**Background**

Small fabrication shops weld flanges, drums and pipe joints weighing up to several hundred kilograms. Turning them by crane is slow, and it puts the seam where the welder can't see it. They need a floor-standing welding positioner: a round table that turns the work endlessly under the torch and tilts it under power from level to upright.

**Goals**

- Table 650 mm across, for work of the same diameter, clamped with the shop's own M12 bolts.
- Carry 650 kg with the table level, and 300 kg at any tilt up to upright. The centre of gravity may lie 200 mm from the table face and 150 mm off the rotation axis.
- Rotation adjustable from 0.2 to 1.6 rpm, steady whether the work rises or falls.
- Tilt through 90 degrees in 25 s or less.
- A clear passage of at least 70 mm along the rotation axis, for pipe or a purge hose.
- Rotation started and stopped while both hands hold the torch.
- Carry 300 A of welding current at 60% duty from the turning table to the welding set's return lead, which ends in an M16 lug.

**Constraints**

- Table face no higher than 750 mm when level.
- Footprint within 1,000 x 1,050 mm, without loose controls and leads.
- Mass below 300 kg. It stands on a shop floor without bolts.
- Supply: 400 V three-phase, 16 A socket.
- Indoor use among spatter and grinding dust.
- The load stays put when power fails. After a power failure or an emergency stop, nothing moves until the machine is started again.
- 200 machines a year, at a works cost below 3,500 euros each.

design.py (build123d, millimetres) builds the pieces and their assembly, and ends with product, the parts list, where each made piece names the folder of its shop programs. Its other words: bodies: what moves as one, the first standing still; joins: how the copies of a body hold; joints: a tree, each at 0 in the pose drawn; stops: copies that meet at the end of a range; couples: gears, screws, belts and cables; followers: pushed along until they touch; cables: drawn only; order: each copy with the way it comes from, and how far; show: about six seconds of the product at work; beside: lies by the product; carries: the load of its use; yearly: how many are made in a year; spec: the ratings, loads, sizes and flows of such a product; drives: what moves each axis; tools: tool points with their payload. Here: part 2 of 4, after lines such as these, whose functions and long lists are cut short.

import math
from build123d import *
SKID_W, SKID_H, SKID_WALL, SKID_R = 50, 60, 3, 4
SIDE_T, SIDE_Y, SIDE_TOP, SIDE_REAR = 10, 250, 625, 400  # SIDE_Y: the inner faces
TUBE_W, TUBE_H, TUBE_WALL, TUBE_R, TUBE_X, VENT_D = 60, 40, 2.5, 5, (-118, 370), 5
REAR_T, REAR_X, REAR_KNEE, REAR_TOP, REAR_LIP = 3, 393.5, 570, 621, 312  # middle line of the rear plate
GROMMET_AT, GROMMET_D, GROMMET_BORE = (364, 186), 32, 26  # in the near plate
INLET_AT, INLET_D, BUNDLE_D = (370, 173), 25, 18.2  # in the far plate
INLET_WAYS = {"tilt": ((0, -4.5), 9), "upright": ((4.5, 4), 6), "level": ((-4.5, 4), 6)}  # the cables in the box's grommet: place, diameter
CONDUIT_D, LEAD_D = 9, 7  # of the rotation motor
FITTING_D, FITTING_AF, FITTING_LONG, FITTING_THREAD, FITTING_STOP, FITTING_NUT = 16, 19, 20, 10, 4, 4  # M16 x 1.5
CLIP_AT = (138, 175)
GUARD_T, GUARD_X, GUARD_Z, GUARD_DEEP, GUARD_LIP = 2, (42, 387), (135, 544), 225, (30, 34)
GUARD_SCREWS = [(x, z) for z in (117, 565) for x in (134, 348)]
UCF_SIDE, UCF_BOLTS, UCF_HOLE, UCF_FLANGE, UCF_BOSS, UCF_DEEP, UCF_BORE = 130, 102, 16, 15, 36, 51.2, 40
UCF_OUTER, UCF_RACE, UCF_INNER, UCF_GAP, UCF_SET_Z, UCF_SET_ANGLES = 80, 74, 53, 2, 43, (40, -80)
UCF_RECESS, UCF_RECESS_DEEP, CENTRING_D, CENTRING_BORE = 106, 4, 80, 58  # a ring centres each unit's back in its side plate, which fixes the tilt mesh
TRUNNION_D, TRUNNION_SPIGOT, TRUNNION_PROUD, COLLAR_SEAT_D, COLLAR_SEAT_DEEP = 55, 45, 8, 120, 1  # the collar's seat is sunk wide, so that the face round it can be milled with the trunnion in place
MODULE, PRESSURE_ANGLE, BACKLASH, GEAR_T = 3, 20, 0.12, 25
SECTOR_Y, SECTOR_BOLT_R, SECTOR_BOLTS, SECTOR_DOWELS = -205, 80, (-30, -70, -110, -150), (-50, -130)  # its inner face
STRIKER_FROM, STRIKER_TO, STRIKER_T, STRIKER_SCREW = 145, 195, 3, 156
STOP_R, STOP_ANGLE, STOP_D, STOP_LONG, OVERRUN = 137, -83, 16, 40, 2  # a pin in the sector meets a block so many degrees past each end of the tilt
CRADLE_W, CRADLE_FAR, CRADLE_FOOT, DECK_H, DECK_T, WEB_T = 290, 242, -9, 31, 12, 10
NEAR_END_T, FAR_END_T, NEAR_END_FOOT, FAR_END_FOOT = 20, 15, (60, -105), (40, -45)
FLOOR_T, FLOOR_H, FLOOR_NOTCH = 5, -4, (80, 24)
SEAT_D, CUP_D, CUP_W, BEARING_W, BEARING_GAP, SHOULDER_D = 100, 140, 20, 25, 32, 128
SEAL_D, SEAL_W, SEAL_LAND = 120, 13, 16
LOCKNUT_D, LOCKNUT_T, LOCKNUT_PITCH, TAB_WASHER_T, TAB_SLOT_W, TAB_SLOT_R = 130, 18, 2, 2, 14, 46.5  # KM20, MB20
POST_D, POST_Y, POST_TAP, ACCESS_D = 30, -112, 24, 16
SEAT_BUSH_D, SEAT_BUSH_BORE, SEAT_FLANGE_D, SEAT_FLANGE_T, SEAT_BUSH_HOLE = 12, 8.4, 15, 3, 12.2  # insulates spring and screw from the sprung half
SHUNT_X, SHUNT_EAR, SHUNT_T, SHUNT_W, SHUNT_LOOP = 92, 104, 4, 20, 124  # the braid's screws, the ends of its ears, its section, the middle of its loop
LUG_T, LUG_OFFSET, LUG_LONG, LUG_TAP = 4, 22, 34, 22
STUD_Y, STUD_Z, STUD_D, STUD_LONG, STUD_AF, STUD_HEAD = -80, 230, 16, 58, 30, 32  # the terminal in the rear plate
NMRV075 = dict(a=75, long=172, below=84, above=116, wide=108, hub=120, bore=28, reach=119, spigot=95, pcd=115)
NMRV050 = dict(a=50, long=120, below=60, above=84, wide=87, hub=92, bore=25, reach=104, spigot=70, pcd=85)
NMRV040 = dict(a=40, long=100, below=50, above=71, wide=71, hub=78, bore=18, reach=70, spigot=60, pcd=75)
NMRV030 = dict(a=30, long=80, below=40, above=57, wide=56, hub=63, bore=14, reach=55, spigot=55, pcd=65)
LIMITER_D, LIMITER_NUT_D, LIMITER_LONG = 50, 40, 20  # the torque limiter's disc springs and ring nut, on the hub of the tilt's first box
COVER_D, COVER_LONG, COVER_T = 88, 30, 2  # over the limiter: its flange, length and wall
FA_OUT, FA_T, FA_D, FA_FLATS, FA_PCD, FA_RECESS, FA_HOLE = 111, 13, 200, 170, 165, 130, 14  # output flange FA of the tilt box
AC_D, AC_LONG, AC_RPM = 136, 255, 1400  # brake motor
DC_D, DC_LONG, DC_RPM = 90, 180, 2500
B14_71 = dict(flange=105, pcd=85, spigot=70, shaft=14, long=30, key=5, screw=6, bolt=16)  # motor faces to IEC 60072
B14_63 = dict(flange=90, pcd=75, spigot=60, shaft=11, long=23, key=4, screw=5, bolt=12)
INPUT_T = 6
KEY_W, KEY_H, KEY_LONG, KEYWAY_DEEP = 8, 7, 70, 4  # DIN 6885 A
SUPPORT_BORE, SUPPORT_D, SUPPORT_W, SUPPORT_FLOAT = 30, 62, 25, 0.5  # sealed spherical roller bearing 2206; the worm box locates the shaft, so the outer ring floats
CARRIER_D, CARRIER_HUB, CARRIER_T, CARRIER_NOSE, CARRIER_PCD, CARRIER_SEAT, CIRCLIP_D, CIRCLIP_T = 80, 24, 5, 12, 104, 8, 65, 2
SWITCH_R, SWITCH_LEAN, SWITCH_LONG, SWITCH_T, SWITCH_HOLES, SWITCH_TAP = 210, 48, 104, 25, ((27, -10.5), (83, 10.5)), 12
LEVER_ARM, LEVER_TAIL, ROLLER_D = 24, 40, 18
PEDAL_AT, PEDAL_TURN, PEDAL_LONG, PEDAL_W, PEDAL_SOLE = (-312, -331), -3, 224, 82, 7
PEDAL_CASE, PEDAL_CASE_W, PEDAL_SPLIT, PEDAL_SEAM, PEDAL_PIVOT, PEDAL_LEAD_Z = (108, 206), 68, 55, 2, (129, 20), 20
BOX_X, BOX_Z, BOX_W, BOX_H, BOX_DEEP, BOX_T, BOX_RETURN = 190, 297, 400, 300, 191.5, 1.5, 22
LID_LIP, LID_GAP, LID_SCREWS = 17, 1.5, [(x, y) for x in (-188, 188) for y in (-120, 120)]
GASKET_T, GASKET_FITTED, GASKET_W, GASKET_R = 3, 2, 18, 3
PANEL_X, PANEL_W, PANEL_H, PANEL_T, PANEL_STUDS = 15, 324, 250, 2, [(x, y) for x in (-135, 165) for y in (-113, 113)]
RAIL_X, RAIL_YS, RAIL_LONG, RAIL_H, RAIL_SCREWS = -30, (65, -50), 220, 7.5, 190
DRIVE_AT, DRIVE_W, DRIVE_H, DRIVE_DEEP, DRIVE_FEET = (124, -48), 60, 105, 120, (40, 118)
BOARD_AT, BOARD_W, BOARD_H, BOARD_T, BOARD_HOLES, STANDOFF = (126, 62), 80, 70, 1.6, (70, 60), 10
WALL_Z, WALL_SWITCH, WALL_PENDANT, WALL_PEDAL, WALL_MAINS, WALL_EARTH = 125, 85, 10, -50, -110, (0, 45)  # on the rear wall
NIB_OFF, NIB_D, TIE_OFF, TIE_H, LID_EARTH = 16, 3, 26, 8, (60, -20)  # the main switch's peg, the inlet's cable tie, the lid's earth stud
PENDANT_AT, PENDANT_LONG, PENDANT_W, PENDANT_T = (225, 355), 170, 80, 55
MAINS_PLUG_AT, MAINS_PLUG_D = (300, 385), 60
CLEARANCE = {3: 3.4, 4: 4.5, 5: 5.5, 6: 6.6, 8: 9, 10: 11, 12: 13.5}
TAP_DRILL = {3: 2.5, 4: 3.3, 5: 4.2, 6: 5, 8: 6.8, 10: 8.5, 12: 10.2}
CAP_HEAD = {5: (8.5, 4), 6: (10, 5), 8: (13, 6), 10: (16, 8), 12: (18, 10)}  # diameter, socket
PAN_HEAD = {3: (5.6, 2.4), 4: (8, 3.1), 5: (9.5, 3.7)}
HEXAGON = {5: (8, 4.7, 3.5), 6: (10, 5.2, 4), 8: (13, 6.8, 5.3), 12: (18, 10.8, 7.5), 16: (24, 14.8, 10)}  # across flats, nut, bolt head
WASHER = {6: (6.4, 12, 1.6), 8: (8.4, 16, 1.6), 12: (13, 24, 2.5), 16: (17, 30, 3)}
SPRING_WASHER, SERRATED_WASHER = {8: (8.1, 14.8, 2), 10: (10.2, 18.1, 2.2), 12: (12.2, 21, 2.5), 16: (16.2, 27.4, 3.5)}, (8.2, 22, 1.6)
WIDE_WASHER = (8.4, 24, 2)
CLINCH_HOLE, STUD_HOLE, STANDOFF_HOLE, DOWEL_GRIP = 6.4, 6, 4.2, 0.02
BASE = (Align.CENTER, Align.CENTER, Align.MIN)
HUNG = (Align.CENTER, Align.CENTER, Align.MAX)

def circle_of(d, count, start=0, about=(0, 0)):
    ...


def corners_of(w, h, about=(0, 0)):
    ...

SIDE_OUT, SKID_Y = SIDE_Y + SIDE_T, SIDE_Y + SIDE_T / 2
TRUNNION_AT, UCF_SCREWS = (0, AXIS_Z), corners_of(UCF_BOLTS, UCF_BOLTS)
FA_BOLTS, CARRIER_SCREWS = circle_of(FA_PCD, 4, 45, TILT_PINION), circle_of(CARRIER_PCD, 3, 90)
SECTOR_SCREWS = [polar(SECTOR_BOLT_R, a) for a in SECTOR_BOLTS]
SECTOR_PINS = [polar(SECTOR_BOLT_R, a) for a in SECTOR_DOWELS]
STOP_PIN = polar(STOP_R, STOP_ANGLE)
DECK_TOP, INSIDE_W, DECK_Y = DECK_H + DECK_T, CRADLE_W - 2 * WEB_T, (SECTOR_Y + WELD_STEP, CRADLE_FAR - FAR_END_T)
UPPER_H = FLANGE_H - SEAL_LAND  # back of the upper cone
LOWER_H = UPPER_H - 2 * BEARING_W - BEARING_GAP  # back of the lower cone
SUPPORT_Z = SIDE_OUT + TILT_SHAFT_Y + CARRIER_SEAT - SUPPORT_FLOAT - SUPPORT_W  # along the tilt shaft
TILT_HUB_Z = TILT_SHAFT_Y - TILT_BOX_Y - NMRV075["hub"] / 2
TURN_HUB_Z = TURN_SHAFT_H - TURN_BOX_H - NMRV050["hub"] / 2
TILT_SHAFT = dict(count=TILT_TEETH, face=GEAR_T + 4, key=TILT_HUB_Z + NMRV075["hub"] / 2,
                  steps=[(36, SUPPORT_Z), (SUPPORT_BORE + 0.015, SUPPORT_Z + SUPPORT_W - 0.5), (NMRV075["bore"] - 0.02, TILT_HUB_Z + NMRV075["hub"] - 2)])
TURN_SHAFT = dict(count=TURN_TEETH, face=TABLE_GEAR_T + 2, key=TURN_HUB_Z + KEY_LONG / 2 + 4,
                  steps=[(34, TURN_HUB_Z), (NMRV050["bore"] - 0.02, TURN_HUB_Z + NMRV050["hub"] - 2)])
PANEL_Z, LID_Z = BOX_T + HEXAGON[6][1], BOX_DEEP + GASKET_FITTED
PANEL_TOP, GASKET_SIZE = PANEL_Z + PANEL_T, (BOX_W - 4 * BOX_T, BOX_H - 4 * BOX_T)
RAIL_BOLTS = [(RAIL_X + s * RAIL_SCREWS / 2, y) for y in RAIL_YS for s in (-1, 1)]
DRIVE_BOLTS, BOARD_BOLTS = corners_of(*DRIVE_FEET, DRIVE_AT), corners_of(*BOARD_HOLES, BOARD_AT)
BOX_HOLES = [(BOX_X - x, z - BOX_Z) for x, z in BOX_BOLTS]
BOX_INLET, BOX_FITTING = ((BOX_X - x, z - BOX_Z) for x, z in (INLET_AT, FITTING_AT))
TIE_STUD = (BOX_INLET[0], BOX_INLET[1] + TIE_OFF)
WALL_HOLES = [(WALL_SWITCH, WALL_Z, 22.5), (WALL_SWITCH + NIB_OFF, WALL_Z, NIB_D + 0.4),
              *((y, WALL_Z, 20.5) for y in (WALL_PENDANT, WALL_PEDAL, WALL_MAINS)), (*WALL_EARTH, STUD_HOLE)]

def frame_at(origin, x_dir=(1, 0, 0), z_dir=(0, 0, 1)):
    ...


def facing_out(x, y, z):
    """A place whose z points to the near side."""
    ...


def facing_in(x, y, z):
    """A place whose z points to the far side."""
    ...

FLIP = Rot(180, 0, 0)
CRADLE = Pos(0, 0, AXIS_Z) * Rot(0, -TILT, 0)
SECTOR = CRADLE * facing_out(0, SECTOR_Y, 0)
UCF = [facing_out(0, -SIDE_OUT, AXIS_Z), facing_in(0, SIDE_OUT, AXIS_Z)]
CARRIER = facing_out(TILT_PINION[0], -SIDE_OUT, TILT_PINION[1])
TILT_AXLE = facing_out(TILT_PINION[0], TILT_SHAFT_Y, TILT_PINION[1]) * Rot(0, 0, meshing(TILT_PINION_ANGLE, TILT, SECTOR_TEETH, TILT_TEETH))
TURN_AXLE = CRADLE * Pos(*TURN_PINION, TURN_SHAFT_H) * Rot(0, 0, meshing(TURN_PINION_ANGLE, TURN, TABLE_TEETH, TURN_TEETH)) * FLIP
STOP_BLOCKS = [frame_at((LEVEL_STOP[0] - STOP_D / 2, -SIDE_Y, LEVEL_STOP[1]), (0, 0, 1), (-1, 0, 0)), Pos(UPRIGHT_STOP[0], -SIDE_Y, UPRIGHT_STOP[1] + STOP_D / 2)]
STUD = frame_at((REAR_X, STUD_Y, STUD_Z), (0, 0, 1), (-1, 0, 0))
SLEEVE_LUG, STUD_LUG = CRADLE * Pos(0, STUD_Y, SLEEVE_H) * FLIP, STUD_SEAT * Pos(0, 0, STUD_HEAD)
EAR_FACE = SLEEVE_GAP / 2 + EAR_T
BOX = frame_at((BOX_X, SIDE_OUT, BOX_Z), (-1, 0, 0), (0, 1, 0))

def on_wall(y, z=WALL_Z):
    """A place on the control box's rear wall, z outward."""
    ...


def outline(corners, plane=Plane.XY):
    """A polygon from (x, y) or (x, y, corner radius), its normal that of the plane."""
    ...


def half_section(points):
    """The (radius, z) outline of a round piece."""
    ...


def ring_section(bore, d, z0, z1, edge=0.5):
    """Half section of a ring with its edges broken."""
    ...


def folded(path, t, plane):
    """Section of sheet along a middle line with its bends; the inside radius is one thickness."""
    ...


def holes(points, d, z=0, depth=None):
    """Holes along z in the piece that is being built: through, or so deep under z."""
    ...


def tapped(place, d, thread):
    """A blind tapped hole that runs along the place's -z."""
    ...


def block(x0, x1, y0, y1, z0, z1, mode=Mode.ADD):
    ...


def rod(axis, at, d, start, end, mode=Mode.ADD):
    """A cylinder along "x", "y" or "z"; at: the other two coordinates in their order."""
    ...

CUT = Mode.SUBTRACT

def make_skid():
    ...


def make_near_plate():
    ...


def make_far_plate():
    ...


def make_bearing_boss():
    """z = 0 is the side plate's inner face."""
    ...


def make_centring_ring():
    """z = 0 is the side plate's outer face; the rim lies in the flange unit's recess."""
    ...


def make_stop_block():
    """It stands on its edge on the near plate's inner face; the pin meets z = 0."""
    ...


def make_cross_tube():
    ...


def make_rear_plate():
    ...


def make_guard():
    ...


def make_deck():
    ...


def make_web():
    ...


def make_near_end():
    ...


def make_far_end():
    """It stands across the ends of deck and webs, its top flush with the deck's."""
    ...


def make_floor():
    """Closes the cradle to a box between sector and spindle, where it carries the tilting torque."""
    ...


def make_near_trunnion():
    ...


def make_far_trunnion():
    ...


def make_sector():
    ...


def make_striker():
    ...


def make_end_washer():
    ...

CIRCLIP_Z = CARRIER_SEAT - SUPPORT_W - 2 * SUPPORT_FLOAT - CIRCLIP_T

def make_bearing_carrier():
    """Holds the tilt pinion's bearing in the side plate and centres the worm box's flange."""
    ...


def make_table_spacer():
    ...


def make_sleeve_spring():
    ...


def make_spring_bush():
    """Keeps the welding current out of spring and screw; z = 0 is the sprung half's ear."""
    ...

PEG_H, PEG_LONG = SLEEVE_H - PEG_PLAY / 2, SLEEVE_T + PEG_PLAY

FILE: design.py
STUD_SHANK = [(STUD_D / 2 - 1.5, -STUD_LONG), (STUD_D / 2, 1.5 - STUD_LONG), (STUD_D / 2, 0)]
STUD_CROWN = [(STUD_AF / 2 - 0.5, STUD_HEAD), (STUD_AF / 2 + 2.5, STUD_HEAD - 2)]


def make_earth_stud():
    """The machine's lug is screwed to the head's face; the welder's goes between the two nuts on the M16 shank."""
    with BuildPart() as stud:
        extrude(hexagon(STUD_AF), STUD_HEAD)
        revolve(half_section([(0, 0), (0, STUD_HEAD), *STUD_CROWN, (STUD_CROWN[1][0], 0)]), Axis.Z, mode=Mode.INTERSECT)
        revolve(half_section([(0, -STUD_LONG), *STUD_SHANK, (0, 0)]), Axis.Z)
        tapped(Pos(0, 0, STUD_HEAD), 10, LUG_TAP)
    return stud.part


# ---- Control box
def box_path():
    """Middle line of the body's section: back, front and rear walls, and the returns that take the lid."""
    x, low, high = (BOX_W - BOX_T) / 2, BOX_T / 2, BOX_DEEP - BOX_T / 2
    return [(BOX_RETURN - BOX_W / 2, high), (-x, high), (-x, low), (x, low), (x, high), (BOX_W / 2 - BOX_RETURN, high)]


def make_box_body():
    with BuildPart() as body:
        extrude(folded(box_path(), BOX_T, Plane.XZ), BOX_H / 2, both=True)
        holes(BOX_HOLES, CLEARANCE[8], BOX_T, BOX_T)
        holes([BOX_INLET], INLET_D, BOX_T, BOX_T)
        holes([BOX_FITTING], FITTING_D + 0.5, BOX_T, BOX_T)
        holes(PANEL_STUDS + [TIE_STUD], STUD_HOLE, BOX_T, BOX_T)
        holes(LID_SCREWS, CLINCH_HOLE, BOX_DEEP, BOX_T)
        for y, z, d in WALL_HOLES:
            rod("x", (y, z), d, -BOX_W / 2, BOX_T - BOX_W / 2, CUT)
    return body.part


END_RETURN_X, END_RELIEF_Y = BOX_W / 2 - BOX_RETURN - 0.2, BOX_DEEP - 2.5 * BOX_T


def end_path():
    """Middle line of the box's top or bottom, with the return that closes the rim under the gasket."""
    return [(BOX_T, BOX_T / 2), (BOX_DEEP - BOX_T / 2, BOX_T / 2), (BOX_DEEP - BOX_T / 2, BOX_RETURN)]


def end_blank(reach):
    """The plate between the body's walls, its tongue running on to this y; the bend's reliefs are welded shut."""
    x, top = BOX_W / 2 - BOX_T, BOX_DEEP - BOX_T
    half = [(x, BOX_T, BOX_T), (x, top, BOX_T), (END_RETURN_X + BOX_T, top), (END_RETURN_X + BOX_T, END_RELIEF_Y), (END_RETURN_X, END_RELIEF_Y), (END_RETURN_X, reach)]
    return outline(half + [(-x, *rest) for x, *rest in half[::-1]])


def make_box_end():
    with BuildPart() as end:
        extrude(end_blank(BOX_DEEP - 2 * BOX_T), BOX_T)
        extrude(folded(end_path(), BOX_T, Plane.YZ), END_RETURN_X, both=True)
    return end.part


def make_lid_gasket():
    """Closed-cell EPDM foam, at its free thickness."""
    w, h = GASKET_SIZE
    with BuildPart() as gasket:
        with BuildSketch():
            RectangleRounded(w, h, GASKET_R)
            RectangleRounded(w - 2 * GASKET_W, h - 2 * GASKET_W, GASKET_R, mode=CUT)
        extrude(amount=GASKET_T)
        holes(LID_SCREWS, CLEARANCE[5])
    return gasket.part


def lid_path(inside):
    x = inside / 2 + LID_GAP + BOX_T / 2
    return [(-x, BOX_T - LID_LIP), (-x, BOX_T / 2), (x, BOX_T / 2), (x, BOX_T - LID_LIP)]


def make_box_lid():
    with BuildPart() as lid:
        extrude(folded(lid_path(BOX_W), BOX_T, Plane.XZ), BOX_H / 2 + LID_GAP - BOX_T, both=True)
        extrude(folded(lid_path(BOX_H), BOX_T, Plane.YZ), BOX_W / 2 + LID_GAP - BOX_T, both=True)
        holes(LID_SCREWS, CLEARANCE[5])
        holes([LID_EARTH], STUD_HOLE)
    return lid.part


def make_panel():
    with BuildPart() as panel:
        with BuildSketch():
            with Locations((PANEL_X, 0)):
                RectangleRounded(PANEL_W, PANEL_H, 4)
        extrude(amount=PANEL_T)
        holes(PANEL_STUDS, CLEARANCE[6])
        holes(DRIVE_BOLTS + RAIL_BOLTS, CLINCH_HOLE)
        holes(BOARD_BOLTS, STANDOFF_HOLE)
    return panel.part


def make_speed_board():
    with BuildPart() as board:
        Box(BOARD_W, BOARD_H, BOARD_T, align=BASE)
        holes(corners_of(*BOARD_HOLES), 3.2)
    return board.part


# ---- Bought: worm gearmotors. A box's origin is on its output axis (Y); the worm lies along X, above it
def worm_sizes(size):
    """Scale against the 075 box, and the radii of worm, wheel, hub and the worm's journals."""
    a = size["a"]
    return a / 75, 0.22 * a, 0.78 * a - 0.5, size["bore"] / 2 + a / 9, 0.16 * a


def worm_box_frame(size):
    """One side of a box, on -Y: a frame with feet at its corners, round the sunk cover."""
    x, w, low, top, k = size["long"] / 2, size["wide"] / 2, -size["below"], size["above"], size["a"] / 75
    face, foot, bolts = Plane.XZ.offset(w), 10 * k - w, (low + 24 * k, top - 25 * k)
    with BuildPart() as frame:
        extrude(outline([(*p, 4 * k) for p in ((-x, low), (x, low), (x, top), (-x, top))], face), -20 * k)
        field = [(8 * k - x, low + 8 * k), (x - 8 * k, low + 8 * k), (x - 8 * k, top - 8 * k), (8 * k - x, top - 8 * k)]
        extrude(outline([(*p, 4 * k) for p in field], face), -12 * k, mode=CUT)
        with Locations(*[(i, foot, z + dz * k) for i in (-x, x) for z in bolts for dz in (-14, 14)]):
            Box(6 * k, 11 * k, 9 * k, mode=CUT)
        with Locations(*[(i, foot, sum(bolts) / 2) for i in (-x, x)]):
            Box(4 * k, 12 * k, bolts[1] - bolts[0] - 44 * k, mode=CUT)
        with Locations(*[(i, foot, z) for i in (-x, x) for z in bolts]):
            Cylinder(5.5 * k, 18 * k, rotation=(0, 90, 0), mode=CUT)
        holes([(-60 * k, foot), (60 * k, foot)], 11 * k, top, 9 * k)
        with Locations(*[(0, foot + 2 * k, z * k) for z in (88, 99)]):
            Box(2 * x - 15 * k, 12 * k, 3 * k)
        with BuildSketch(face.offset(-2 * k)):
            Circle(max(74 * k, size["pcd"] / 2 + 6))
            with PolarLocations(75 * k, 8, 22.5):
                Circle(8.5 * k)
        extrude(amount=-12 * k)
        with BuildSketch(face.offset(-2 * k)):  # the cover's screw heads in their counterbores
            with PolarLocations(75 * k, 8, 22.5):
                Circle(7 * k)
                Circle(5.5 * k, mode=CUT)
                RegularPolygon(2.8 * k, 6, major_radius=False)
        extrude(amount=-4 * k, mode=CUT)
        rod("y", (0, 0), size["pcd"] + 16 * k, -w, foot)
        rod("y", (0, 0), size["spigot"] - 0.04, -w - 2.5, foot)
    return frame.part


def worm_box_flange(w):
    """The square output flange on its ribbed cone."""
    back = FA_OUT - FA_T
    with BuildPart() as flange:
        with BuildSketch(Plane.XZ.offset(-FA_OUT)):
            Circle(FA_D / 2)
            Rectangle(FA_FLATS, FA_FLATS, mode=Mode.INTERSECT)
            with PolarLocations(FA_PCD / 2 + 10, 4, 45):
                SlotCenterToCenter(20, FA_HOLE, mode=CUT)
        extrude(amount=FA_T)
        revolve(outline([(0, w), (63, w), (69, back), (0, back)]), Axis.Y)
        ribs = [outline([(60, w), (65, w), (73 if angle % 90 else 82, back), (60, back)], Plane.XY.rotated((0, angle, 0)).offset(-2))
                for quarter in range(0, 360, 90) for angle in (quarter - 22, quarter, quarter + 22)]
        extrude([rib.face() for rib in ribs], 4)
        rod("y", (0, 0), FA_RECESS - 10, w, FA_OUT, CUT)
        rod("y", (0, 0), FA_RECESS, FA_OUT - CARRIER_T - 1, FA_OUT, CUT)
    return flange.part


def worm_case(size, input_d, first=None, motor=None, output_flange=False):
    a, x, w, low, top, reach = size["a"], size["long"] / 2, size["wide"] / 2, -size["below"], size["above"], size["reach"]
    k, worm, wheel, hub, journal = worm_sizes(size)
    rail, frame, fins = w - 20 * k, worm_box_frame(size), [(8.4 * n - 21) * k for n in range(6)]
    with BuildPart() as case:
        rod("y", (0, 0), 158 * k, -rail, rail)  # the wheel's drum
        block(4 * k - x, x - 4 * k, -rail, rail, 42 * k, top - 7 * k)
        rod("x", (0, a), 67 * k, -x, reach - 8 * k)  # the worm's barrel
        rod("x", (0, a), input_d, reach - max(10 * k, INPUT_T), reach)
        rod("x", (0, a), CAP_D * k, -x, (CAP_T if output_flange else 1) - x, CUT)
        block(3 * k - x, -60 * k, -24 * k, 16 * k, -8 * k, 19 * k)  # pad of the rating plate
        rod("x", (-8 * k, 30 * k), 19 * k, 3 * k - x, -60 * k)  # oil plug
        rod("x", (-8 * k, 30 * k), 9 * k, 3 * k - x, 8 * k - x, CUT)
        with BuildSketch(Plane.YZ.offset(k - x)):  # four bosses round the blind cap
            with Locations(*corners_of(52 * k, 54 * k, (0, a))):
                Circle(6 * k)
                Circle(3 * k, mode=CUT)
        extrude(amount=4 * k)
        rear = x - (20 if motor else 3) * k  # leaves room for the motor's lowest bolt
        fin = [(3 * k - x, low + 8 * k), (rear, low + 8 * k), (rear, -22 * k), (rear - 7 * k, -14 * k), (10 * k - x, -14 * k), (3 * k - x, -22 * k)]
        extrude([outline(fin, Plane.XZ.offset(y - 1.2 * k)).face() for y in fins], 2.4 * k)
        with Locations(*[(0, y, top - 5 * k) for y in fins]):
            Box(2 * x - 32 * k, 2.4 * k, 8 * k)
        add([frame, frame.mirror(Plane.XZ)] + ([worm_box_flange(w)] if output_flange else []))
        with BuildPart(mode=CUT):  # oil room, bearing bores and tapped holes
            revolve(outline([(0, -w - 3), (size["spigot"] / 2 - 6 * k, -w - 3), (size["spigot"] / 2 - 6 * k, 2 * k - w), (hub + 0.05, 2 * k - w), (hub + 0.05, -18 * k),
                             (wheel + 3, -18 * k), (wheel + 3, 18 * k), (hub + 0.05, 18 * k), (hub + 0.05, w + 3), (0, w + 3)]), Axis.Y)
            rod("x", (0, a), 2 * worm + 10 * k, -48 * k, 48 * k)
            rod("x", (0, a), 2 * journal + 0.1, 10 * k - x, reach)
            if first:
                rod("x", (0, a), first["spigot"], reach - 3, reach)
                rod("x", (0, a), 2 * worm_sizes(first)[3] + 2, reach - 5, reach)
            if motor:
                rod("x", (0, a), motor["spigot"], reach - 3, reach)
                rod("x", (0, a), motor["shaft"] + 7.1, reach - motor["long"] - 2.1, reach)
                for at in circle_of(motor["pcd"], 4, 0, (0, a)):
                    rod("x", at, CLEARANCE[motor["screw"]], reach - INPUT_T, reach)
            with Locations(*[(i, side * (w - 6 * k), j) for side in ((-1,) if output_flange else (-1, 1)) for i, j in circle_of(size["pcd"], 4, 45)]):
                Cylinder(4 if a >= 50 else 3, 12 * k + 8, rotation=(90, 0, 0))
    return case.part


CAP_D, CAP_T = 62, 6


def make_tilt_box():
    return worm_case(NMRV075, 88, NMRV040, output_flange=True)


def make_tilt_box_cap():
    with BuildPart() as cap:
        Cylinder(CAP_D / 2, CAP_T, align=BASE)
        with PolarLocations(21, 9):
            Box(11, 1.6, 2, mode=CUT)
        revolve(half_section([(11, 0), (13, 0), (13, 1), (11, 1)]), Axis.Z, mode=CUT)
    return cap.part


def make_tilt_first_box():
    return worm_case(NMRV040, B14_71["flange"], motor=B14_71)


def make_turn_box():
    return worm_case(NMRV050, 68, NMRV030)


def make_turn_first_box():
    return worm_case(NMRV030, B14_63["flange"], motor=B14_63)


def worm_wheel(size):
    """Hollow output with its bronze wheel, along z; the teeth are not drawn."""
    k, _, wheel, hub, _ = worm_sizes(size)
    with BuildPart() as output:
        Cylinder(hub, size["hub"])
        Cylinder(wheel, 24 * k)
        Cylinder(hub + 8 * k, 36 * k - 0.2)
        holes([(0, 0)], size["bore"])
        block(0, size["bore"] / 2 + KEY_H - KEYWAY_DEEP + 0.3, -KEY_W / 2, KEY_W / 2, -size["hub"], size["hub"], CUT)
    return output.part


def make_tilt_wheel():
    return worm_wheel(NMRV075)


def make_turn_wheel():
    return worm_wheel(NMRV050)


def worm_body(size):
    """A worm between its journals, along z, in the piece that is being built."""
    k, worm, _, _, journal = worm_sizes(size)
    rod("z", (0, 0), 2 * journal, 11 * k - size["long"] / 2, size["reach"] - 6 * k)
    rod("z", (0, 0), 2 * worm, 0.1 - 48 * k, 48 * k - 0.1)


def main_worm(main, first, tail=0):
    """The main box's worm with the first box's wheel on its tail, which may run on so far past the hub."""
    k, _, wheel, hub, _ = worm_sizes(first)
    middle = main["reach"] + first["wide"] / 2
    with BuildPart() as shaft:
        worm_body(main)
        rod("z", (0, 0), first["bore"], 0, middle + first["hub"] / 2 + tail)
        rod("z", (0, 0), 2 * hub, middle - first["hub"] / 2, middle + first["hub"] / 2)
        rod("z", (0, 0), 2 * wheel, middle - 12 * k, middle + 12 * k)
    return shaft.part


def make_tilt_worm():
    return main_worm(NMRV075, NMRV040, LIMITER_LONG + 2)


def make_torque_limiter():
    """Pressure ring, two disc springs and the ring nut that sets them. They press the first box's wheel between its friction cones, which are not drawn."""
    b, r, n = NMRV040["bore"] / 2, LIMITER_D / 2, LIMITER_NUT_D / 2
    with BuildPart() as limiter:
        revolve(half_section([(b, 0), (n, 0), (n, 4), (r, 5), (r, 9), (n, 10), (n, LIMITER_LONG - 1), (n - 1, LIMITER_LONG), (b, LIMITER_LONG)]), Axis.Z)
        with Locations((0, 0, LIMITER_LONG)):
            with PolarLocations(n, 4):
                Box(5, 5, 9, align=HUNG, mode=CUT)
    return limiter.part


def make_limiter_cover():
    """The worm box's own shaft cover, centred on its spigot; its four screws are drawn as heads only."""
    with BuildPart() as cover:
        Cylinder(COVER_D / 2, COVER_T, align=BASE)
        Cylinder(NMRV040["spigot"] / 2 + COVER_T, COVER_LONG, align=BASE)
        fillet(cover.edges().sort_by(Axis.Z)[-1], COVER_T)
        rod("z", (0, 0), NMRV040["spigot"], 0, COVER_LONG - COVER_T, CUT)
        for at in circle_of(NMRV040["pcd"], 4, 45):
            rod("z", at, CAP_HEAD[6][0], COVER_T, COVER_T + 6)
    return cover.part


def make_turn_worm():
    return main_worm(NMRV050, NMRV030)


def input_worm(size, motor):
    """A first box's worm, with the hollow, keywayed end that takes the motor's shaft."""
    reach, r, key = size["reach"], motor["shaft"] / 2, motor["key"] / 2
    with BuildPart() as worm:
        worm_body(size)
        rod("z", (0, 0), 2 * r + 7, reach - motor["long"] - 2, reach - 2.6)
        rod("z", (0, 0), 2 * r, reach - motor["long"], reach, CUT)
        block(0, r + key, -key, key, reach - motor["long"], reach, CUT)
    return worm.part


def make_tilt_input_worm():
    return input_worm(NMRV040, B14_71)


def make_turn_input_worm():
    return input_worm(NMRV030, B14_63)


def motor_face(motor):
    """Spigot and tapped holes of a B14 face, in the piece that is being built."""
    rod("z", (0, 0), motor["spigot"] - 0.04, -2.5, 0)
    holes(circle_of(motor["pcd"], 4), motor["screw"], 2 * motor["screw"], 2 * motor["screw"])


def motor_shaft(motor, end):
    """The keyed shaft, in the piece that is being built."""
    key = motor["key"] / 2
    rod("z", (0, 0), motor["shaft"] - 0.02, -motor["long"], 0)
    rod("z", (0, 0), motor["shaft"], 0, end)
    block(0, motor["shaft"] / 2 + key - 0.4, -key, key, 2 - motor["long"], -5)


AC_TERMINAL, DC_TERMINAL = (75, 0, 112), (62, 0, 64)  # where the leads leave the terminal boxes


def make_tilt_motor():
    """Frame 71 brake motor; z runs from its flange to its fan cowl."""
    r, flange = AC_D / 2, B14_71["flange"] / 2
    with BuildPart() as motor:
        revolve(half_section([(0, 0), (flange, 0), (flange, 10), (48, 14), (r - 9, 22, 4), (r - 9, 146), (r, 146), (r, AC_LONG, 14), (0, AC_LONG)]), Axis.Z)
        motor_face(B14_71)
        with Locations((0, 0, 84)):
            with PolarLocations(r - 6, 24):
                Box(11, 2.5, 116)
        x, _, z = AC_TERMINAL
        block(r - 12, x + 18, -34, 34, 30, z - 14)  # terminal box
        rod("z", (x, 0), 20, z - 14, z)
        revolve(half_section([(0, -3), (7.05, -3), (7.05, 20), (50, 26), (50, 44), (33, 44), (33, 122), (50, 122), (50, 140), (7.05, 146), (7.05, 176), (42, 176), (42, 186),
                              (7.05, 186), (7.05, 214), (r - 2, 214), (r - 2, AC_LONG - 2, 12), (0, AC_LONG - 2)]), Axis.Z, mode=CUT)  # rooms of rotor, brake disc and fan
        with Locations((0, 0, AC_LONG)):
            with GridLocations(13, 13, 6, 6):
                Box(9, 9, 6, mode=CUT)
    return motor.part


def make_tilt_rotor():
    """Rotor, brake disc and fan."""
    with BuildPart() as rotor:
        motor_shaft(B14_71, 240)
        rod("z", (0, 0), 65, 44, 122)
        rod("z", (0, 0), 80, 176.3, 185.7)
        rod("z", (0, 0), 110, 220, 223)
        with Locations((0, 0, 231)):
            with PolarLocations(36, 8):
                Box(36, 2, 18)
    return rotor.part


def make_turn_motor():
    """Permanent-magnet DC motor with two brush caps."""
    r = DC_D / 2
    with BuildPart() as motor:
        revolve(half_section([(0, 0), (r, 0), (r, 14), (r - 1, 14), (r - 1, 138), (r, 138), (r, DC_LONG, 6), (0, DC_LONG)]), Axis.Z)
        motor_face(B14_63)
        rod("y", (0, 156), 20, -r - 6, r + 6)
        x, _, z = DC_TERMINAL
        block(r - 8, x + 14, -22, 22, 22, z)  # terminal box with the thermal cut-out
        holes([(x, 0)], 20, z, 12)
        revolve(half_section([(0, -3), (5.55, -3), (5.55, 12), (38, 14), (38, 30), (29, 30), (29, 126), (38, 126), (38, 166), (5.55, 166), (5.55, 176), (0, 176)]), Axis.Z, mode=CUT)
    return motor.part


def make_turn_rotor():
    """Armature and commutator."""
    with BuildPart() as rotor:
        motor_shaft(B14_63, 175)
        rod("z", (0, 0), 57, 30, 126)
        rod("z", (0, 0), 30, 144, 164)
    return rotor.part


# ---- Bought: bearings and seals
def make_bearing_housing():
    with BuildPart() as housing:
        with BuildSketch():
            RectangleRounded(UCF_SIDE, UCF_SIDE, 14)
        extrude(amount=UCF_FLANGE)
        revolve(half_section([(0, UCF_FLANGE), (56, UCF_FLANGE), (51, UCF_FLANGE + 4, 4), (48, UCF_BOSS, 3), (0, UCF_BOSS)]), Axis.Z)
        for angle in range(45, 360, 90):
            extrude(outline([(44, UCF_FLANGE), (59, UCF_FLANGE), (48, UCF_FLANGE + 12), (44, UCF_FLANGE + 12)], Plane.XZ.rotated((0, 0, angle))), 2, both=True)
        extrude(outline([(-44, UCF_FLANGE), (-62, UCF_FLANGE), (-60, UCF_FLANGE + 6), (-48, UCF_BOSS - 2), (-44, UCF_BOSS - 2)], Plane.XZ), 9, both=True)  # grease boss
        with Locations(Pos(-54, 0, 27.5) * Rot(0, -45, 0)):
            Cylinder(2.5, 10, mode=CUT)
        holes([(0, 0)], UCF_OUTER)
        holes([(0, 0)], UCF_RECESS, UCF_RECESS_DEEP, UCF_RECESS_DEEP)
        holes(UCF_SCREWS, UCF_HOLE)
    return housing.part


def ring(bore, d, z0, z1):
    with BuildPart() as part:
        rod("z", (0, 0), d, z0, z1)
        holes([(0, 0)], bore)
    return part.part


def make_bearing_outer_ring():
    return ring(UCF_RACE, UCF_OUTER, 10, UCF_BOSS - 2)


def make_bearing_seals():
    return ring(UCF_INNER + 0.1, UCF_RACE, 11, UCF_BOSS - 4)


def make_bearing_inner_ring():
    with BuildPart() as inner:
        revolve(half_section(ring_section(UCF_BORE, UCF_INNER, UCF_GAP, UCF_DEEP, 1)), Axis.Z)
        for angle in UCF_SET_ANGLES:
            with Locations(set_screw_place(angle)):
                Cylinder(4, 10, align=HUNG, mode=CUT)
    return inner.part


def set_screw_place(angle):
    return Rot(0, 0, angle) * Pos(UCF_BORE / 2 + 8, 0, UCF_SET_Z) * Rot(0, 90, 0)


def make_cup():
    """z = 0 is the cup's back, BEARING_W the cone's."""
    with BuildPart() as cup:
        revolve(half_section([(63, 0), (CUP_D / 2, 0), (CUP_D / 2, CUP_W), (67.5, CUP_W)]), Axis.Z)
    return cup.part


def make_cone():
    with BuildPart() as cone:
        revolve(half_section([(SEAT_D / 2, 0), (55, 0), (55, 2), (63.42, 2), (67.47, CUP_W), (58, CUP_W + 2), (58, BEARING_W), (SEAT_D / 2, BEARING_W)]), Axis.Z)
    return cone.part


def make_lip_seal():
    with BuildPart() as seal:
        a, b = SEAL_D / 2, CUP_D / 2
        revolve(half_section([(b, 0), (b, SEAL_W), (a + 1, SEAL_W), (a + 1.5, 7), (a - 0.3, 4), (a + 1, 2), (a + 3.5, 2), (a + 3.5, SEAL_W - 3), (b - 2.5, SEAL_W - 3), (b - 2.5, 0)]), Axis.Z)
    return seal.part


def make_locknut():
    with BuildPart() as nut:
        revolve(half_section([(SEAT_D / 2, 0), (LOCKNUT_D / 2, 0), (LOCKNUT_D / 2, LOCKNUT_T - 4), (SEAL_D / 2, LOCKNUT_T), (SEAT_D / 2, LOCKNUT_T)]), Axis.Z)
        with PolarLocations(LOCKNUT_D / 2, 4):
            Box(10, 10, 2 * LOCKNUT_T, mode=CUT)
    return nut.part


def make_tab_washer():
    with BuildPart() as washer:
        with BuildSketch():
            Circle(SEAL_D / 2)
            with PolarLocations(SEAL_D / 2 + 3, 19):
                Rectangle(10, 9)
            Circle(SEAT_D / 2 + 0.1, mode=CUT)
            with Locations((TAB_SLOT_R + 3.3, 0)):
                Rectangle(6, TAB_SLOT_W - 0.4)
        extrude(amount=TAB_WASHER_T)
    return washer.part


def make_support_outer_ring():
    return ring(40.1, SUPPORT_D, 0, SUPPORT_W)


def make_support_inner_ring():
    return ring(SUPPORT_BORE, 40, 0, SUPPORT_W)


def make_circlip():
    with BuildPart() as clip:
        add(ring(54, CIRCLIP_D, 0, CIRCLIP_T))
        block(0, CIRCLIP_D, -7, 7, 0, CIRCLIP_T, CUT)
    return clip.part


def make_key():
    with BuildPart() as key:
        with BuildSketch(Plane.YZ):
            SlotOverall(KEY_LONG, KEY_W, rotation=90)
        extrude(amount=KEY_H)
    return key.part


# ---- Bought: switches, pedal and pendant
SWITCH_THREADS = [(x, y * s) for x, y in SWITCH_HOLES for s in (-1, 1)]


def make_end_switch():
    """The origin lies under the lever's pivot, on the mounting face."""
    with BuildPart() as switch:
        extrude(outline([(-8, -8, 2), (14, -8), (14, 8), (-8, 8, 2)]), SWITCH_T - 1)  # head
        extrude(outline([(14, -14, 3), (90, -14, 3), (90, 14, 3), (14, 14, 3)]), SWITCH_T)
        extrude(outline([(35, -12, 2), (75, -12, 2), (75, 12, 2), (35, 12, 2)], Plane.XY.offset(SWITCH_T)), 3)  # terminal cover
        rod("x", (0, SWITCH_T / 2), 16, 90, SWITCH_LONG)
        holes(SWITCH_THREADS, TAP_DRILL[5])
        holes(SWITCH_THREADS, 5, SWITCH_TAP, SWITCH_TAP)
        holes([(0, 0)], 6.06, SWITCH_T, 16)
    return switch.part


def make_switch_lever():
    with BuildPart() as lever:
        z = SWITCH_T + 1
        rod("z", (0, 0), 6, z - 16.9, z)
        with BuildSketch(Plane.XY.offset(z)):
            with Locations(((LEVER_ARM - LEVER_TAIL) / 2, 0)):
                SlotCenterToCenter(LEVER_ARM + LEVER_TAIL, 10)
            with Locations((-LEVER_TAIL / 2 - 4, 0)):
                SlotCenterToCenter(LEVER_TAIL - 12, 5, mode=CUT)
        extrude(amount=3)
        rod("z", (0, 0), 13, z, z + 7)
        rod("z", (LEVER_ARM, 0), ROLLER_D, z + 3, z + 11)
    return lever.part


def pedal_case_plan(z):
    x0, x1 = PEDAL_CASE
    w = PEDAL_CASE_W / 2
    return outline([(x0, -w, 5), (x1, -w, 5), (x1, w, 5), (x0, w, 5)], Plane.XY.offset(z))


def make_pedal_base():
    w = PEDAL_W / 2
    with BuildPart() as base:
        extrude(outline([(0, -w, 9), (PEDAL_LONG, -w, 9), (PEDAL_LONG, w, 9), (0, w, 9)]), PEDAL_SOLE)
        fillet(base.edges().group_by(Axis.Z)[-1], 1.5)
        extrude(pedal_case_plan(PEDAL_SOLE), PEDAL_SPLIT - PEDAL_SEAM - PEDAL_SOLE)
        block(PEDAL_CASE[0] + 32, PEDAL_CASE[1] - 4, 4 - PEDAL_CASE_W / 2, PEDAL_CASE_W / 2 - 4, PEDAL_SOLE, PEDAL_SPLIT, CUT)
        holes([(14, 0)], 7)
        holes([(PEDAL_LONG - 9, s * (w - 10)) for s in (-1, 1)], 5)
        rod("y", PEDAL_PIVOT, 9.06, -w, w, CUT)
        rod("x", (0, PEDAL_LEAD_Z), 14, PEDAL_CASE[1], PEDAL_CASE[1] + 8)
    return base.part


def make_pedal_gasket():
    with BuildPart() as gasket:
        extrude(pedal_case_plan(PEDAL_SPLIT), -PEDAL_SEAM)
        block(PEDAL_CASE[0] + 32, PEDAL_CASE[1] - 4, 4 - PEDAL_CASE_W / 2, PEDAL_CASE_W / 2 - 4, PEDAL_SOLE, PEDAL_SPLIT, CUT)
    return gasket.part


def make_pedal_hood():
    (x0, x1), w = PEDAL_CASE, PEDAL_CASE_W / 2
    with BuildPart() as hood:
        extrude(pedal_case_plan(PEDAL_SPLIT), 60)
        extrude(outline([(x0 - 1, PEDAL_SPLIT), (x1 + 1, PEDAL_SPLIT), (x1 + 1, 76), (x0 + 14, 105, 30), (x0 - 1, 108)], Plane.XZ), w, both=True, mode=Mode.INTERSECT)
        fillet(hood.edges().filter_by(lambda e: e.center().Z > 74 and abs(e.tangent_at(0.5).Z) < 0.9 and e.center().X > x0 + 4), 3)
        block(x0 + 16, x1 - 14, 4 - w, w - 4, PEDAL_SPLIT, 74, CUT)
        with BuildPart() as roof:  # over the foot
            with BuildSketch(Plane.YZ.offset(x0 + 2)):
                with Locations((0, 68)):
                    RectangleRounded(2 * w + 4, 80, 11)
                    RectangleRounded(2 * w - 1, 75, 8.5, mode=CUT)
            extrude(amount=-x0 - 8, dir=(math.cos(math.radians(11)), 0, -math.sin(math.radians(11))))
            skirt = outline([(-6, 140), (12, 109), (88, 94, 30), (x0, 72), (x0 + 2, 72), (x0 + 2, 140)], Plane.XZ)
            extrude(skirt, 2 * w, both=True, mode=Mode.INTERSECT)
        with Locations(Pos(x1 - 36, 0, 89) * Rot(0, 19, 0)):
            Box(20, 36, 2, mode=CUT)  # sunk field of the rating plate
        for x, z in ((x0 + 9, 75), (x1 - 7, 63)):  # cover screws in their niches
            for y in (5 - w, w - 5):
                block(x - 5, x + (5 if z > 70 else 8), y, y * 2, z, 120, CUT)
                rod("z", (x, y), 10, z, 120, CUT)
                rod("z", (x, y), 7, z, z + 3)
    return hood.part


def make_pedal_tread():
    (px, pz), w, inner = PEDAL_PIVOT, PEDAL_W / 2, PEDAL_CASE_W / 2 + 0.5
    with BuildPart() as tread:
        extrude(outline([(2, 39, 2), (93, 27), (108, 14), (px, 14), (px, 32), (116, 34, 15), (96, 44, 15), (2, 48, 2)], Plane.XZ), w, both=True)
        for n in range(10):
            rod("y", (13 + 8.6 * n, 47.2 - 0.37 * n), 4.4, 6 - w, w - 6)
        extrude(outline([(2, -w, 10), (PEDAL_LONG, -w), (PEDAL_LONG, w), (2, w, 10)]), 60, mode=Mode.INTERSECT)
        rod("y", PEDAL_PIVOT, 23, -w - 2, w + 2)
        extrude(outline([(px, 20), (px + 21, 20), (px + 21, PEDAL_SOLE), (px + 26, PEDAL_SOLE), (px + 26, 31.5, 4), (px, 31.5)], Plane.XZ), w, both=True)  # heels that stop it on the sole
        block(PEDAL_CASE[0] - 6, PEDAL_LONG, -inner, inner, 0, 60, CUT)
        rod("y", PEDAL_PIVOT, 9, -w - 3, w + 3)
        for y in (3.5 - w, w - 3.5):
            rod("z", (px, y), 5.5, pz, pz + 15)  # heads of the screws that lock it on its axle
        with BuildSketch():
            with Locations((4, 0)):
                SlotOverall(32, 18)
        extrude(amount=60, mode=CUT)
    return tread.part

def make_pendant():
    x, w = PENDANT_LONG / 2, PENDANT_W / 2
    with BuildPart() as pendant:
        extrude(outline([(-x, -w, 6), (x, -w, 6), (x, w, 6), (-x, w, 6)]), PENDANT_T)
        chamfer(pendant.edges().group_by(Axis.Z)[-1], 2)
        block(-68, -42, -26, 26, PENDANT_T - 2, PENDANT_T, CUT)
        for at in ((-14, -20), (-14, 20), (45, -20)):  # speed knob, direction and tilt selectors
            rod("z", at, 26, PENDANT_T, PENDANT_T + 8)
            block(at[0] - 12, at[0] + 12, at[1] - 3, at[1] + 3, PENDANT_T, PENDANT_T + 20)
        rod("x", (0, PENDANT_T / 2), 20, x, x + 24)
    return pendant.part


def make_pendant_display():
    with BuildPart() as display:
        block(-68, -42, -26, 26, PENDANT_T - 2, PENDANT_T)
    return display.part


def make_stop_button():
    with BuildPart() as button:
        revolve(half_section([(0, 0), (13, 0), (13, 14), (19, 16), (19, 26, 5), (0, 26)]), Axis.Z)
    return button.part


def make_start_button():
    with BuildPart() as button:
        revolve(half_section([(0, 0), (9, 0), (9, 6), (7, 6), (7, 8, 1), (0, 8)]), Axis.Z)
    return button.part


def make_pendant_frame():
    with BuildPart() as frame:
        with BuildSketch(Plane.XY.offset(PENDANT_T - 9)):
            RectangleRounded(PENDANT_LONG + 44, PENDANT_W + 40, 16)
            RectangleRounded(PENDANT_LONG + 32, PENDANT_W + 28, 10, mode=CUT)
            with GridLocations(80, PENDANT_W + 16, 2, 2):
                Rectangle(16, 16)
        extrude(amount=6)
    return frame.part


# ---- Bought: switchgear. What clips on the 35 mm rail (EN 60715) has z = 0 on the rail's top
def make_rail():
    with BuildPart() as rail:
        half = [(12.5, 1), (12.5, RAIL_H), (17.5, RAIL_H), (17.5, RAIL_H - 1), (13.5, RAIL_H - 1), (13.5, 0)]
        extrude(outline(half + [(-y, z) for y, z in half[::-1]], Plane.YZ), RAIL_LONG / 2, both=True)
        holes([(s * RAIL_SCREWS / 2, 0) for s in (-1, 1)], CLEARANCE[5])
    return rail.part


def rail_device(wide, half, poles, shoulder):
    """A housing from its half side view, with the rail's catches and a row of terminal screws on each shoulder."""
    catch = [(0, 0), (17.6, 0), (17.6, -1.05), (17, -1.05), (18.5, -4), (half[0][0], -4)]
    side = catch[1:] + half
    with BuildPart() as device:
        extrude(outline(side + [(-y, z) for y, z in side[::-1]], Plane.YZ), wide / 2, both=True)
        holes([(wide * ((n + 0.5) / poles - 0.5), s * (half[0][0] - 8)) for n in range(poles) for s in (-1, 1)], min(7, wide / poles - 2), shoulder, 6)
    return device.part


BREAKER_W, CONTACTOR_W, RELAY_W, SUPPLY_W, TERMINALS_W = 54, 45, 22.5, 35, 84
BREAKER_Y, CONTACTOR_Y, SUPPLY_Y, TERMINALS_Y = 40, 38, 45, 22  # half heights


def make_breaker():
    with BuildPart() as breaker:
        add(rail_device(BREAKER_W, [(BREAKER_Y, 44), (22, 44), (22, 62)], 3, 44))
        block(-24, 24, 2, 10, 62, 72)
    return breaker.part


def make_contactor():
    return rail_device(CONTACTOR_W, [(CONTACTOR_Y, 62), (22, 62), (22, 80)], 4, 62)


def make_relay():
    return rail_device(RELAY_W, [(CONTACTOR_Y, 62), (22, 62), (22, 84)], 3, 62)


def make_power_supply():
    return rail_device(SUPPLY_W, [(SUPPLY_Y, 32), (22, 32), (22, 54)], 4, 32)


def make_terminal_strip():
    return rail_device(TERMINALS_W, [(TERMINALS_Y, 38), (5, 38), (5, 34)], 14, 38)


def make_dc_drive():
    x, y = DRIVE_W / 2, DRIVE_H / 2
    with BuildPart() as drive:
        block(-x, x, -y - 13, y + 13, 0, 2)
        block(-x, x, -y, y, 2, DRIVE_DEEP)
        with Locations(*[(x, 0, z) for z in range(10, 70, 8)]):
            Box(20, DRIVE_H, 5, mode=CUT)  # between the heat sink's fins
        holes([(0, 12 * n) for n in range(-2, 4)], 6, DRIVE_DEEP, 3)  # trimmers: speeds, ramps, IR compensation, current limit
        holes(corners_of(*DRIVE_FEET), CLEARANCE[5], 2, 2)
    return drive.part


def make_main_switch():
    """z = 0 is the wall's outer face."""
    with BuildPart() as switch:
        block(-22, 22, -22, 22, -BOX_T, -48)
        rod("z", (0, 0), 22, -BOX_T, 9)
        rod("z", (NIB_OFF, 0), NIB_D, -BOX_T, -0.2)
    return switch.part


def make_main_switch_handle():
    with BuildPart() as handle:
        rod("z", (0, 0), 52, 0, 16)
        block(-24, 24, -5, 5, 16, 32)
        holes([(0, 0)], 22, 11, 11)
    return handle.part


def make_socket():
    with BuildPart() as socket:
        rod("z", (0, 0), 20, -14, 14)
        rod("z", (0, 0), 28, 0, 3)
        holes([(0, 0)], 15, 14, 10)
        block(6.5, 8, -1, 1, 4, 14)  # key
    return socket.part


def make_plug():
    with BuildPart() as plug:
        revolve(half_section([(10, 5), (13, 5), (13, 20), (10, 22), (10, 42), (7, 52), (0, 52), (0, 14), (10, 14)]), Axis.Z)
    return plug.part


def make_gland():
    with BuildPart() as gland:
        rod("z", (0, 0), 20, -10, 0)
        with BuildSketch():
            RegularPolygon(12, 6, major_radius=False)
        extrude(amount=5)
        revolve(half_section([(0, 5), (12, 5), (12, 26, 5), (0, 26)]), Axis.Z)
        holes([(0, 0)], 10.4)
    return gland.part


def make_conduit_fitting():
    """The spiral screws in to a stop, and the cap's seal closes on it; behind the stop a bush clamps and seals the lead. z = 0 is the wall's outer face."""
    with BuildPart() as fitting:
        rod("z", (0, 0), FITTING_D, -FITTING_THREAD, 0)
        extrude(hexagon(FITTING_AF), FITTING_NUT)
        r = FITTING_AF / 2 - 1
        revolve(half_section([(0, 0), (r, 0), (r, FITTING_LONG, 2), (0, FITTING_LONG)]), Axis.Z)
        extrude(hexagon(2 * r + 0.5, SIDE_T + 1), 6)
        holes([(0, 0)], LEAD_D)
        holes([(0, 0)], CONDUIT_D, FITTING_LONG, FITTING_LONG - FITTING_STOP)
    return fitting.part


def make_panel_nut():
    return nut(20, 25, 5)


def make_mains_plug():
    with BuildPart() as plug:
        r = MAINS_PLUG_D / 2
        revolve(half_section([(0, 0), (12, 0), (15, 22), (r, 50, 15), (r, 100), (r - 3, 100), (r - 3, 136), (r - 6, 136), (r - 6, 104), (0, 104)]), Axis.Z)
        for at in circle_of(26, 5):
            rod("z", at, 5, 104, 134)
    return plug.part


def grommet(hole, grip, ways):
    """ways: the place and diameter of each hole."""
    b = hole / 2
    with BuildPart() as rubber:
        revolve(half_section([(0, -2), (b + 2.5, -2), (b + 2.5, 0), (b, 0), (b, grip), (b + 2.5, grip), (b + 2.5, grip + 2), (0, grip + 2)]), Axis.Z)
        for at, d in ways:
            holes([at], d)
    return rubber.part


def make_plate_grommet():
    return grommet(GROMMET_D, SIDE_T, [((0, 0), GROMMET_BORE)])


def make_box_grommet():
    """It closes round each cable."""
    return grommet(INLET_D, SIDE_T + BOX_T, INLET_WAYS.values())


def make_cable_clip():
    with BuildPart() as clip:
        block(-6, 6, -6, 14, 0, 2)
        rod("x", (14, 5), 10, -6, 6)
        rod("x", (14, 5), 6.4, -6, 6, CUT)
        holes([(0, 0)], CLEARANCE[5])
    return clip.part


def make_cable_tie():
    """Drawn tight round the three cables that come through the grommet."""
    with BuildPart() as tie:
        rod("z", (0, 0), BUNDLE_D + 3, 3, TIE_H)
        block(-7, 7, 0, TIE_OFF, 3, TIE_H)
        block(-7, 7, TIE_OFF - 7, TIE_OFF + 7, 0, TIE_H)
        holes([(0, 0)], BUNDLE_D)
        holes([(0, TIE_OFF)], CLEARANCE[6])
    return tie.part


def make_shunt_braid():
    """Flat copper braid with pressed ends, in a slack loop round the long ears of both halves."""
    start = SHUNT_X - SHUNT_W / 2
    with BuildPart() as braid:
        with BuildSketch():
            SlotCenterToCenter(2 * SHUNT_LOOP, 2 * (EAR_FACE + SHUNT_T))
            SlotCenterToCenter(2 * SHUNT_LOOP, 2 * EAR_FACE, mode=CUT)
            split(bisect_by=Plane.YZ.offset(start))
        extrude(amount=SHUNT_W / 2, both=True)
        rod("y", (SHUNT_X, 0), CLEARANCE[8], -SHUNT_EAR, SHUNT_EAR, CUT)
    return braid.part


def make_lug():
    with BuildPart() as lug:
        with BuildSketch():
            with Locations((LUG_OFFSET / 2, 0)):
                SlotCenterToCenter(LUG_OFFSET, 22)
        extrude(amount=LUG_T)
        rod("z", (LUG_OFFSET, 0), 17, LUG_T, LUG_LONG)
        holes([(0, 0)], 10.5)
    return lug.part


# ---- Bought: fasteners
def hexagon(across, z=0):
    with BuildSketch(Plane.XY.offset(z)) as sketch:
        RegularPolygon(across / 2, 6, major_radius=False)
    return sketch.sketch


def shank(d, long):
    return [(0, -long), (d / 2 - 0.5, -long), (d / 2, 0.5 - long), (d / 2, 0)]


def cap_screw(d, long):
    head, socket = CAP_HEAD[d]
    with BuildPart() as screw:
        revolve(half_section([*shank(d, long), (head / 2, 0), (head / 2, 0.9 * d), (head / 2 - 0.1 * d, d), (0, d)]), Axis.Z)
        extrude(hexagon(socket, d), -0.55 * d, mode=CUT)
    return screw.part


def pan_screw(d, long):
    head, high = PAN_HEAD[d]
    with BuildPart() as screw:
        revolve(half_section([*shank(d, long), (head / 2, 0), (head / 2, high, high / 2), (0, high)]), Axis.Z)
        with Locations(Pos(0, 0, high), Pos(0, 0, high) * Rot(0, 0, 90)):
            Box(d, d / 5, high, mode=CUT)
    return screw.part


def hex_bolt(d, long):
    with BuildPart() as bolt:
        revolve(half_section([*shank(d, long), (0, 0)]), Axis.Z)
        extrude(hexagon(HEXAGON[d][0]), HEXAGON[d][2])
    return bolt.part


def nut(d, across=None, high=None, insert=0):
    across, high = across or HEXAGON[d][0], high or HEXAGON[d][1]
    with BuildPart() as part:
        extrude(hexagon(across), high)
        if insert:
            rod("z", (0, 0), across - 1, high, high + insert)
        holes([(0, 0)], d)
    return part.part


def washer(bore, d, t):
    return ring(bore, d, 0, t)


def pin(d, long):
    with BuildPart() as part:
        Cylinder(d / 2, long, align=BASE)
        chamfer(part.edges().filter_by(GeomType.CIRCLE), d / 10)
    return part.part


def make_set_screw():
    with BuildPart() as screw:
        revolve(half_section([*shank(8, 8), (0, 0)]), Axis.Z)
        extrude(hexagon(4), -3, mode=CUT)
    return screw.part


def make_clinch_nut():
    with BuildPart() as clinch:
        rod("z", (0, 0), 8.7, 0, 2)
        rod("z", (0, 0), CLINCH_HOLE, -0.9, 0)
        holes([(0, 0)], 5)
    return clinch.part


def make_clinch_stud():
    with BuildPart() as stud:
        Cylinder(3, 20, align=BASE)
    return stud.part


def each(place, points, z=0, turn=Location()):
    return [place * Pos(x, y, z) * turn for x, y in points]


if __name__ == "__main__":
    NEAR, FAR = facing_out(0, -SIDE_Y, 0), facing_out(0, SIDE_OUT, 0)  # z = 0 is each plate's +y face
    W6, W8, W12, W16 = (WASHER[d][2] for d in (6, 8, 12, 16))
    S8, S10, S12, S16 = (SPRING_WASHER[d][2] for d in (8, 10, 12, 16))
    skid, tube, web, striker, spacer, box_end = make_skid(), make_cross_tube(), make_web(), make_striker(), make_table_spacer(), make_box_end()
    end_washer, key, bush, lug, spring, rail, contactor = make_end_washer(), make_key(), make_spring_bush(), make_lug(), make_sleeve_spring(), make_rail(), make_contactor()
    housing, outer, seals, inner, set_screw = make_bearing_housing(), make_bearing_outer_ring(), make_bearing_seals(), make_bearing_inner_ring(), make_set_screw()
    cup, cone, lip_seal, switch, lever = make_cup(), make_cone(), make_lip_seal(), make_end_switch(), make_switch_lever()
    centring, stop_block, relay = make_centring_ring(), make_stop_block(), make_relay()
    socket, plug, gland, panel_nut, clinch_nut, clinch_stud = make_socket(), make_plug(), make_gland(), make_panel_nut(), make_clinch_nut(), make_clinch_stud()
    washer6, washer8, washer12, washer16 = (washer(*size) for size in WASHER.values())
    sprung8, sprung10, sprung12, sprung16, serrated = (washer(*size) for size in (*SPRING_WASHER.values(), SERRATED_WASHER))
    nut6, nut8, nut12, nut16, locknut8, standoff, dowel10 = nut(6), nut(8), nut(12), nut(16), nut(8, insert=2.4), ring(3, STANDOFF_HOLE, 0, STANDOFF), pin(10, 40)
    cap = {size: cap_screw(*size) for size in ((5, 10), (5, 20), (6, 12), (6, 16), (6, 30), (8, 20), (8, 25), (8, 30), (8, 70), (10, 16), (10, 25), (10, 50), (12, 35), (12, 40), (12, 45))}
    pan = {size: pan_screw(*size) for size in ((3, 6), (5, 6), (5, 8), (5, 10))}
    bolt5, bolt6, bolt8, short_bolt8, boss = hex_bolt(5, B14_63["bolt"]), hex_bolt(6, B14_71["bolt"]), hex_bolt(8, 30), hex_bolt(8, 25), make_bearing_boss()
    taper = [CRADLE * Pos(0, 0, UPPER_H - BEARING_W), CRADLE * Pos(0, 0, LOWER_H + BEARING_W) * FLIP]
    strikers = [CRADLE * Pos(0, SECTOR_Y - GEAR_T / 2, 0) * Rot(0, 0, a) for a in (180, 0)]
    axles = [(TILT_AXLE, TILT_SHAFT, NMRV075, TILT_HUB_Z), (TURN_AXLE, TURN_SHAFT, NMRV050, TURN_HUB_Z)]
    hub_ends = [axle * Pos(0, 0, z + size["hub"]) for axle, _, size, z in axles]
    seat, clip = EAR_FACE + SEAT_FLANGE_T, facing_in(CLIP_AT[0], -SIDE_Y, CLIP_AT[1]) * Rot(0, 0, 180)
    post_ends = [CRADLE * Pos(0, POST_Y, FLOOR_H + FLOOR_T), CRADLE * Pos(0, POST_Y, PEG_H - WIDE_WASHER[2]) * FLIP]
    stud_front, lugs = STUD * Pos(0, 0, REAR_T / 2), (SLEEVE_LUG, STUD_LUG)
    stud_stacks = [stud_front * FLIP * Pos(0, 0, n * (W16 + S16 + HEXAGON[16][1])) for n in (0, 1)]
    earth_studs = [on_wall(*WALL_EARTH) * FLIP, BOX * Pos(*LID_EARTH, LID_Z + BOX_T) * FLIP]
    assembly = Compound(children=[
        *[Pos(0, y, SKID_H / 2) * skid for y in (-SKID_Y, SKID_Y)],  # Skid
        NEAR * make_near_plate(),  # Near side plate-1
        FAR * make_far_plate(),  # Far side plate-1
        *[p * boss for u in UCF for p in each(u, UCF_SCREWS, -SIDE_T)],  # Bearing boss
        *[p * stop_block for p in STOP_BLOCKS],  # Stop block
        *[Pos(x, 0, SKID_H + TUBE_H / 2) * tube for x in TUBE_X],  # Cross tube
        Pos(0, 0, 0) * make_rear_plate(),  # Rear plate-1
        Pos(0, -SIDE_OUT, 0) * make_guard(),  # Guard-1
        *[p * centring for p in UCF],  # Centring ring
        *[p * housing for p in UCF],  # Flange bearing housing
        *[p * outer for p in UCF],  # Flange bearing outer ring
        *[p * seals for p in UCF],  # Flange bearing seals
        *[p * inner for p in UCF],  # Flange bearing inner ring
        *[p * set_screw_place(a) * set_screw for p in UCF for a in UCF_SET_ANGLES],  # Set screw
        *[p * washer12 for u in UCF for p in each(u, UCF_SCREWS, UCF_FLANGE)],  # Bearing washer
        *[p * sprung12 for u in UCF for p in each(u, UCF_SCREWS, UCF_FLANGE + W12)],  # Spring washer
        *[p * cap[12, 35] for u in UCF for p in each(u, UCF_SCREWS, UCF_FLANGE + W12 + S12)],  # Bearing screw
        *[p * washer6 for p in each(NEAR, GUARD_SCREWS, SIDE_T + GUARD_T)],  # Guard washer
        *[p * cap[6, 12] for p in each(NEAR, GUARD_SCREWS, SIDE_T + GUARD_T + W6)],  # Guard screw
        CRADLE * Pos(0, 0, DECK_H) * make_deck(),  # Cradle deck-1
        *[CRADLE * frame_at((x, 0, 0), (0, 1, 0), (1, 0, 0)) * web for x in (-CRADLE_W / 2, INSIDE_W / 2)],  # Cradle web
        SECTOR * Pos(0, 0, -NEAR_END_T) * make_near_end(),  # Cradle near end-1
        CRADLE * frame_at((0, CRADLE_FAR - FAR_END_T, 0), (-1, 0, 0), (0, 1, 0)) * make_far_end(),  # Cradle far end-1
        CRADLE * Pos(0, 0, FLOOR_H) * make_floor(),  # Cradle floor-1
        SECTOR * Pos(0, 0, -COLLAR_SEAT_DEEP) * make_near_trunnion(),  # Near trunnion-1
        CRADLE * facing_in(0, CRADLE_FAR, 0) * make_far_trunnion(),  # Far trunnion-1
        SECTOR * make_sector(),  # Sector-1
        *[p * cap[12, 45] for p in each(SECTOR, SECTOR_SCREWS, GEAR_T)],  # Sector screw
        *[p * dowel10 for p in each(SECTOR, SECTOR_PINS, -NEAR_END_T + 2)],  # Sector dowel
        SECTOR * Pos(*STOP_PIN, 0) * pin(STOP_D, STOP_LONG),  # Stop pin-1
        *[p * striker for p in strikers],  # Striker
        *[p * Pos(STRIKER_SCREW, 0, STRIKER_T) * washer6 for p in strikers],  # Striker washer
        *[p * Pos(STRIKER_SCREW, 0, STRIKER_T + W6) * cap[6, 16] for p in strikers],  # Striker screw
        CARRIER * make_bearing_carrier(),  # Bearing carrier-1
        *[p * cap[6, 12] for p in each(CARRIER, CARRIER_SCREWS, CARRIER_T)],  # Carrier screw
        TILT_AXLE * Pos(0, 0, SUPPORT_Z) * make_support_outer_ring(),  # Pinion bearing outer ring-1
        TILT_AXLE * Pos(0, 0, SUPPORT_Z) * make_support_inner_ring(),  # Pinion bearing inner ring-1
        CARRIER * Pos(0, 0, CIRCLIP_Z) * make_circlip(),  # Circlip-1
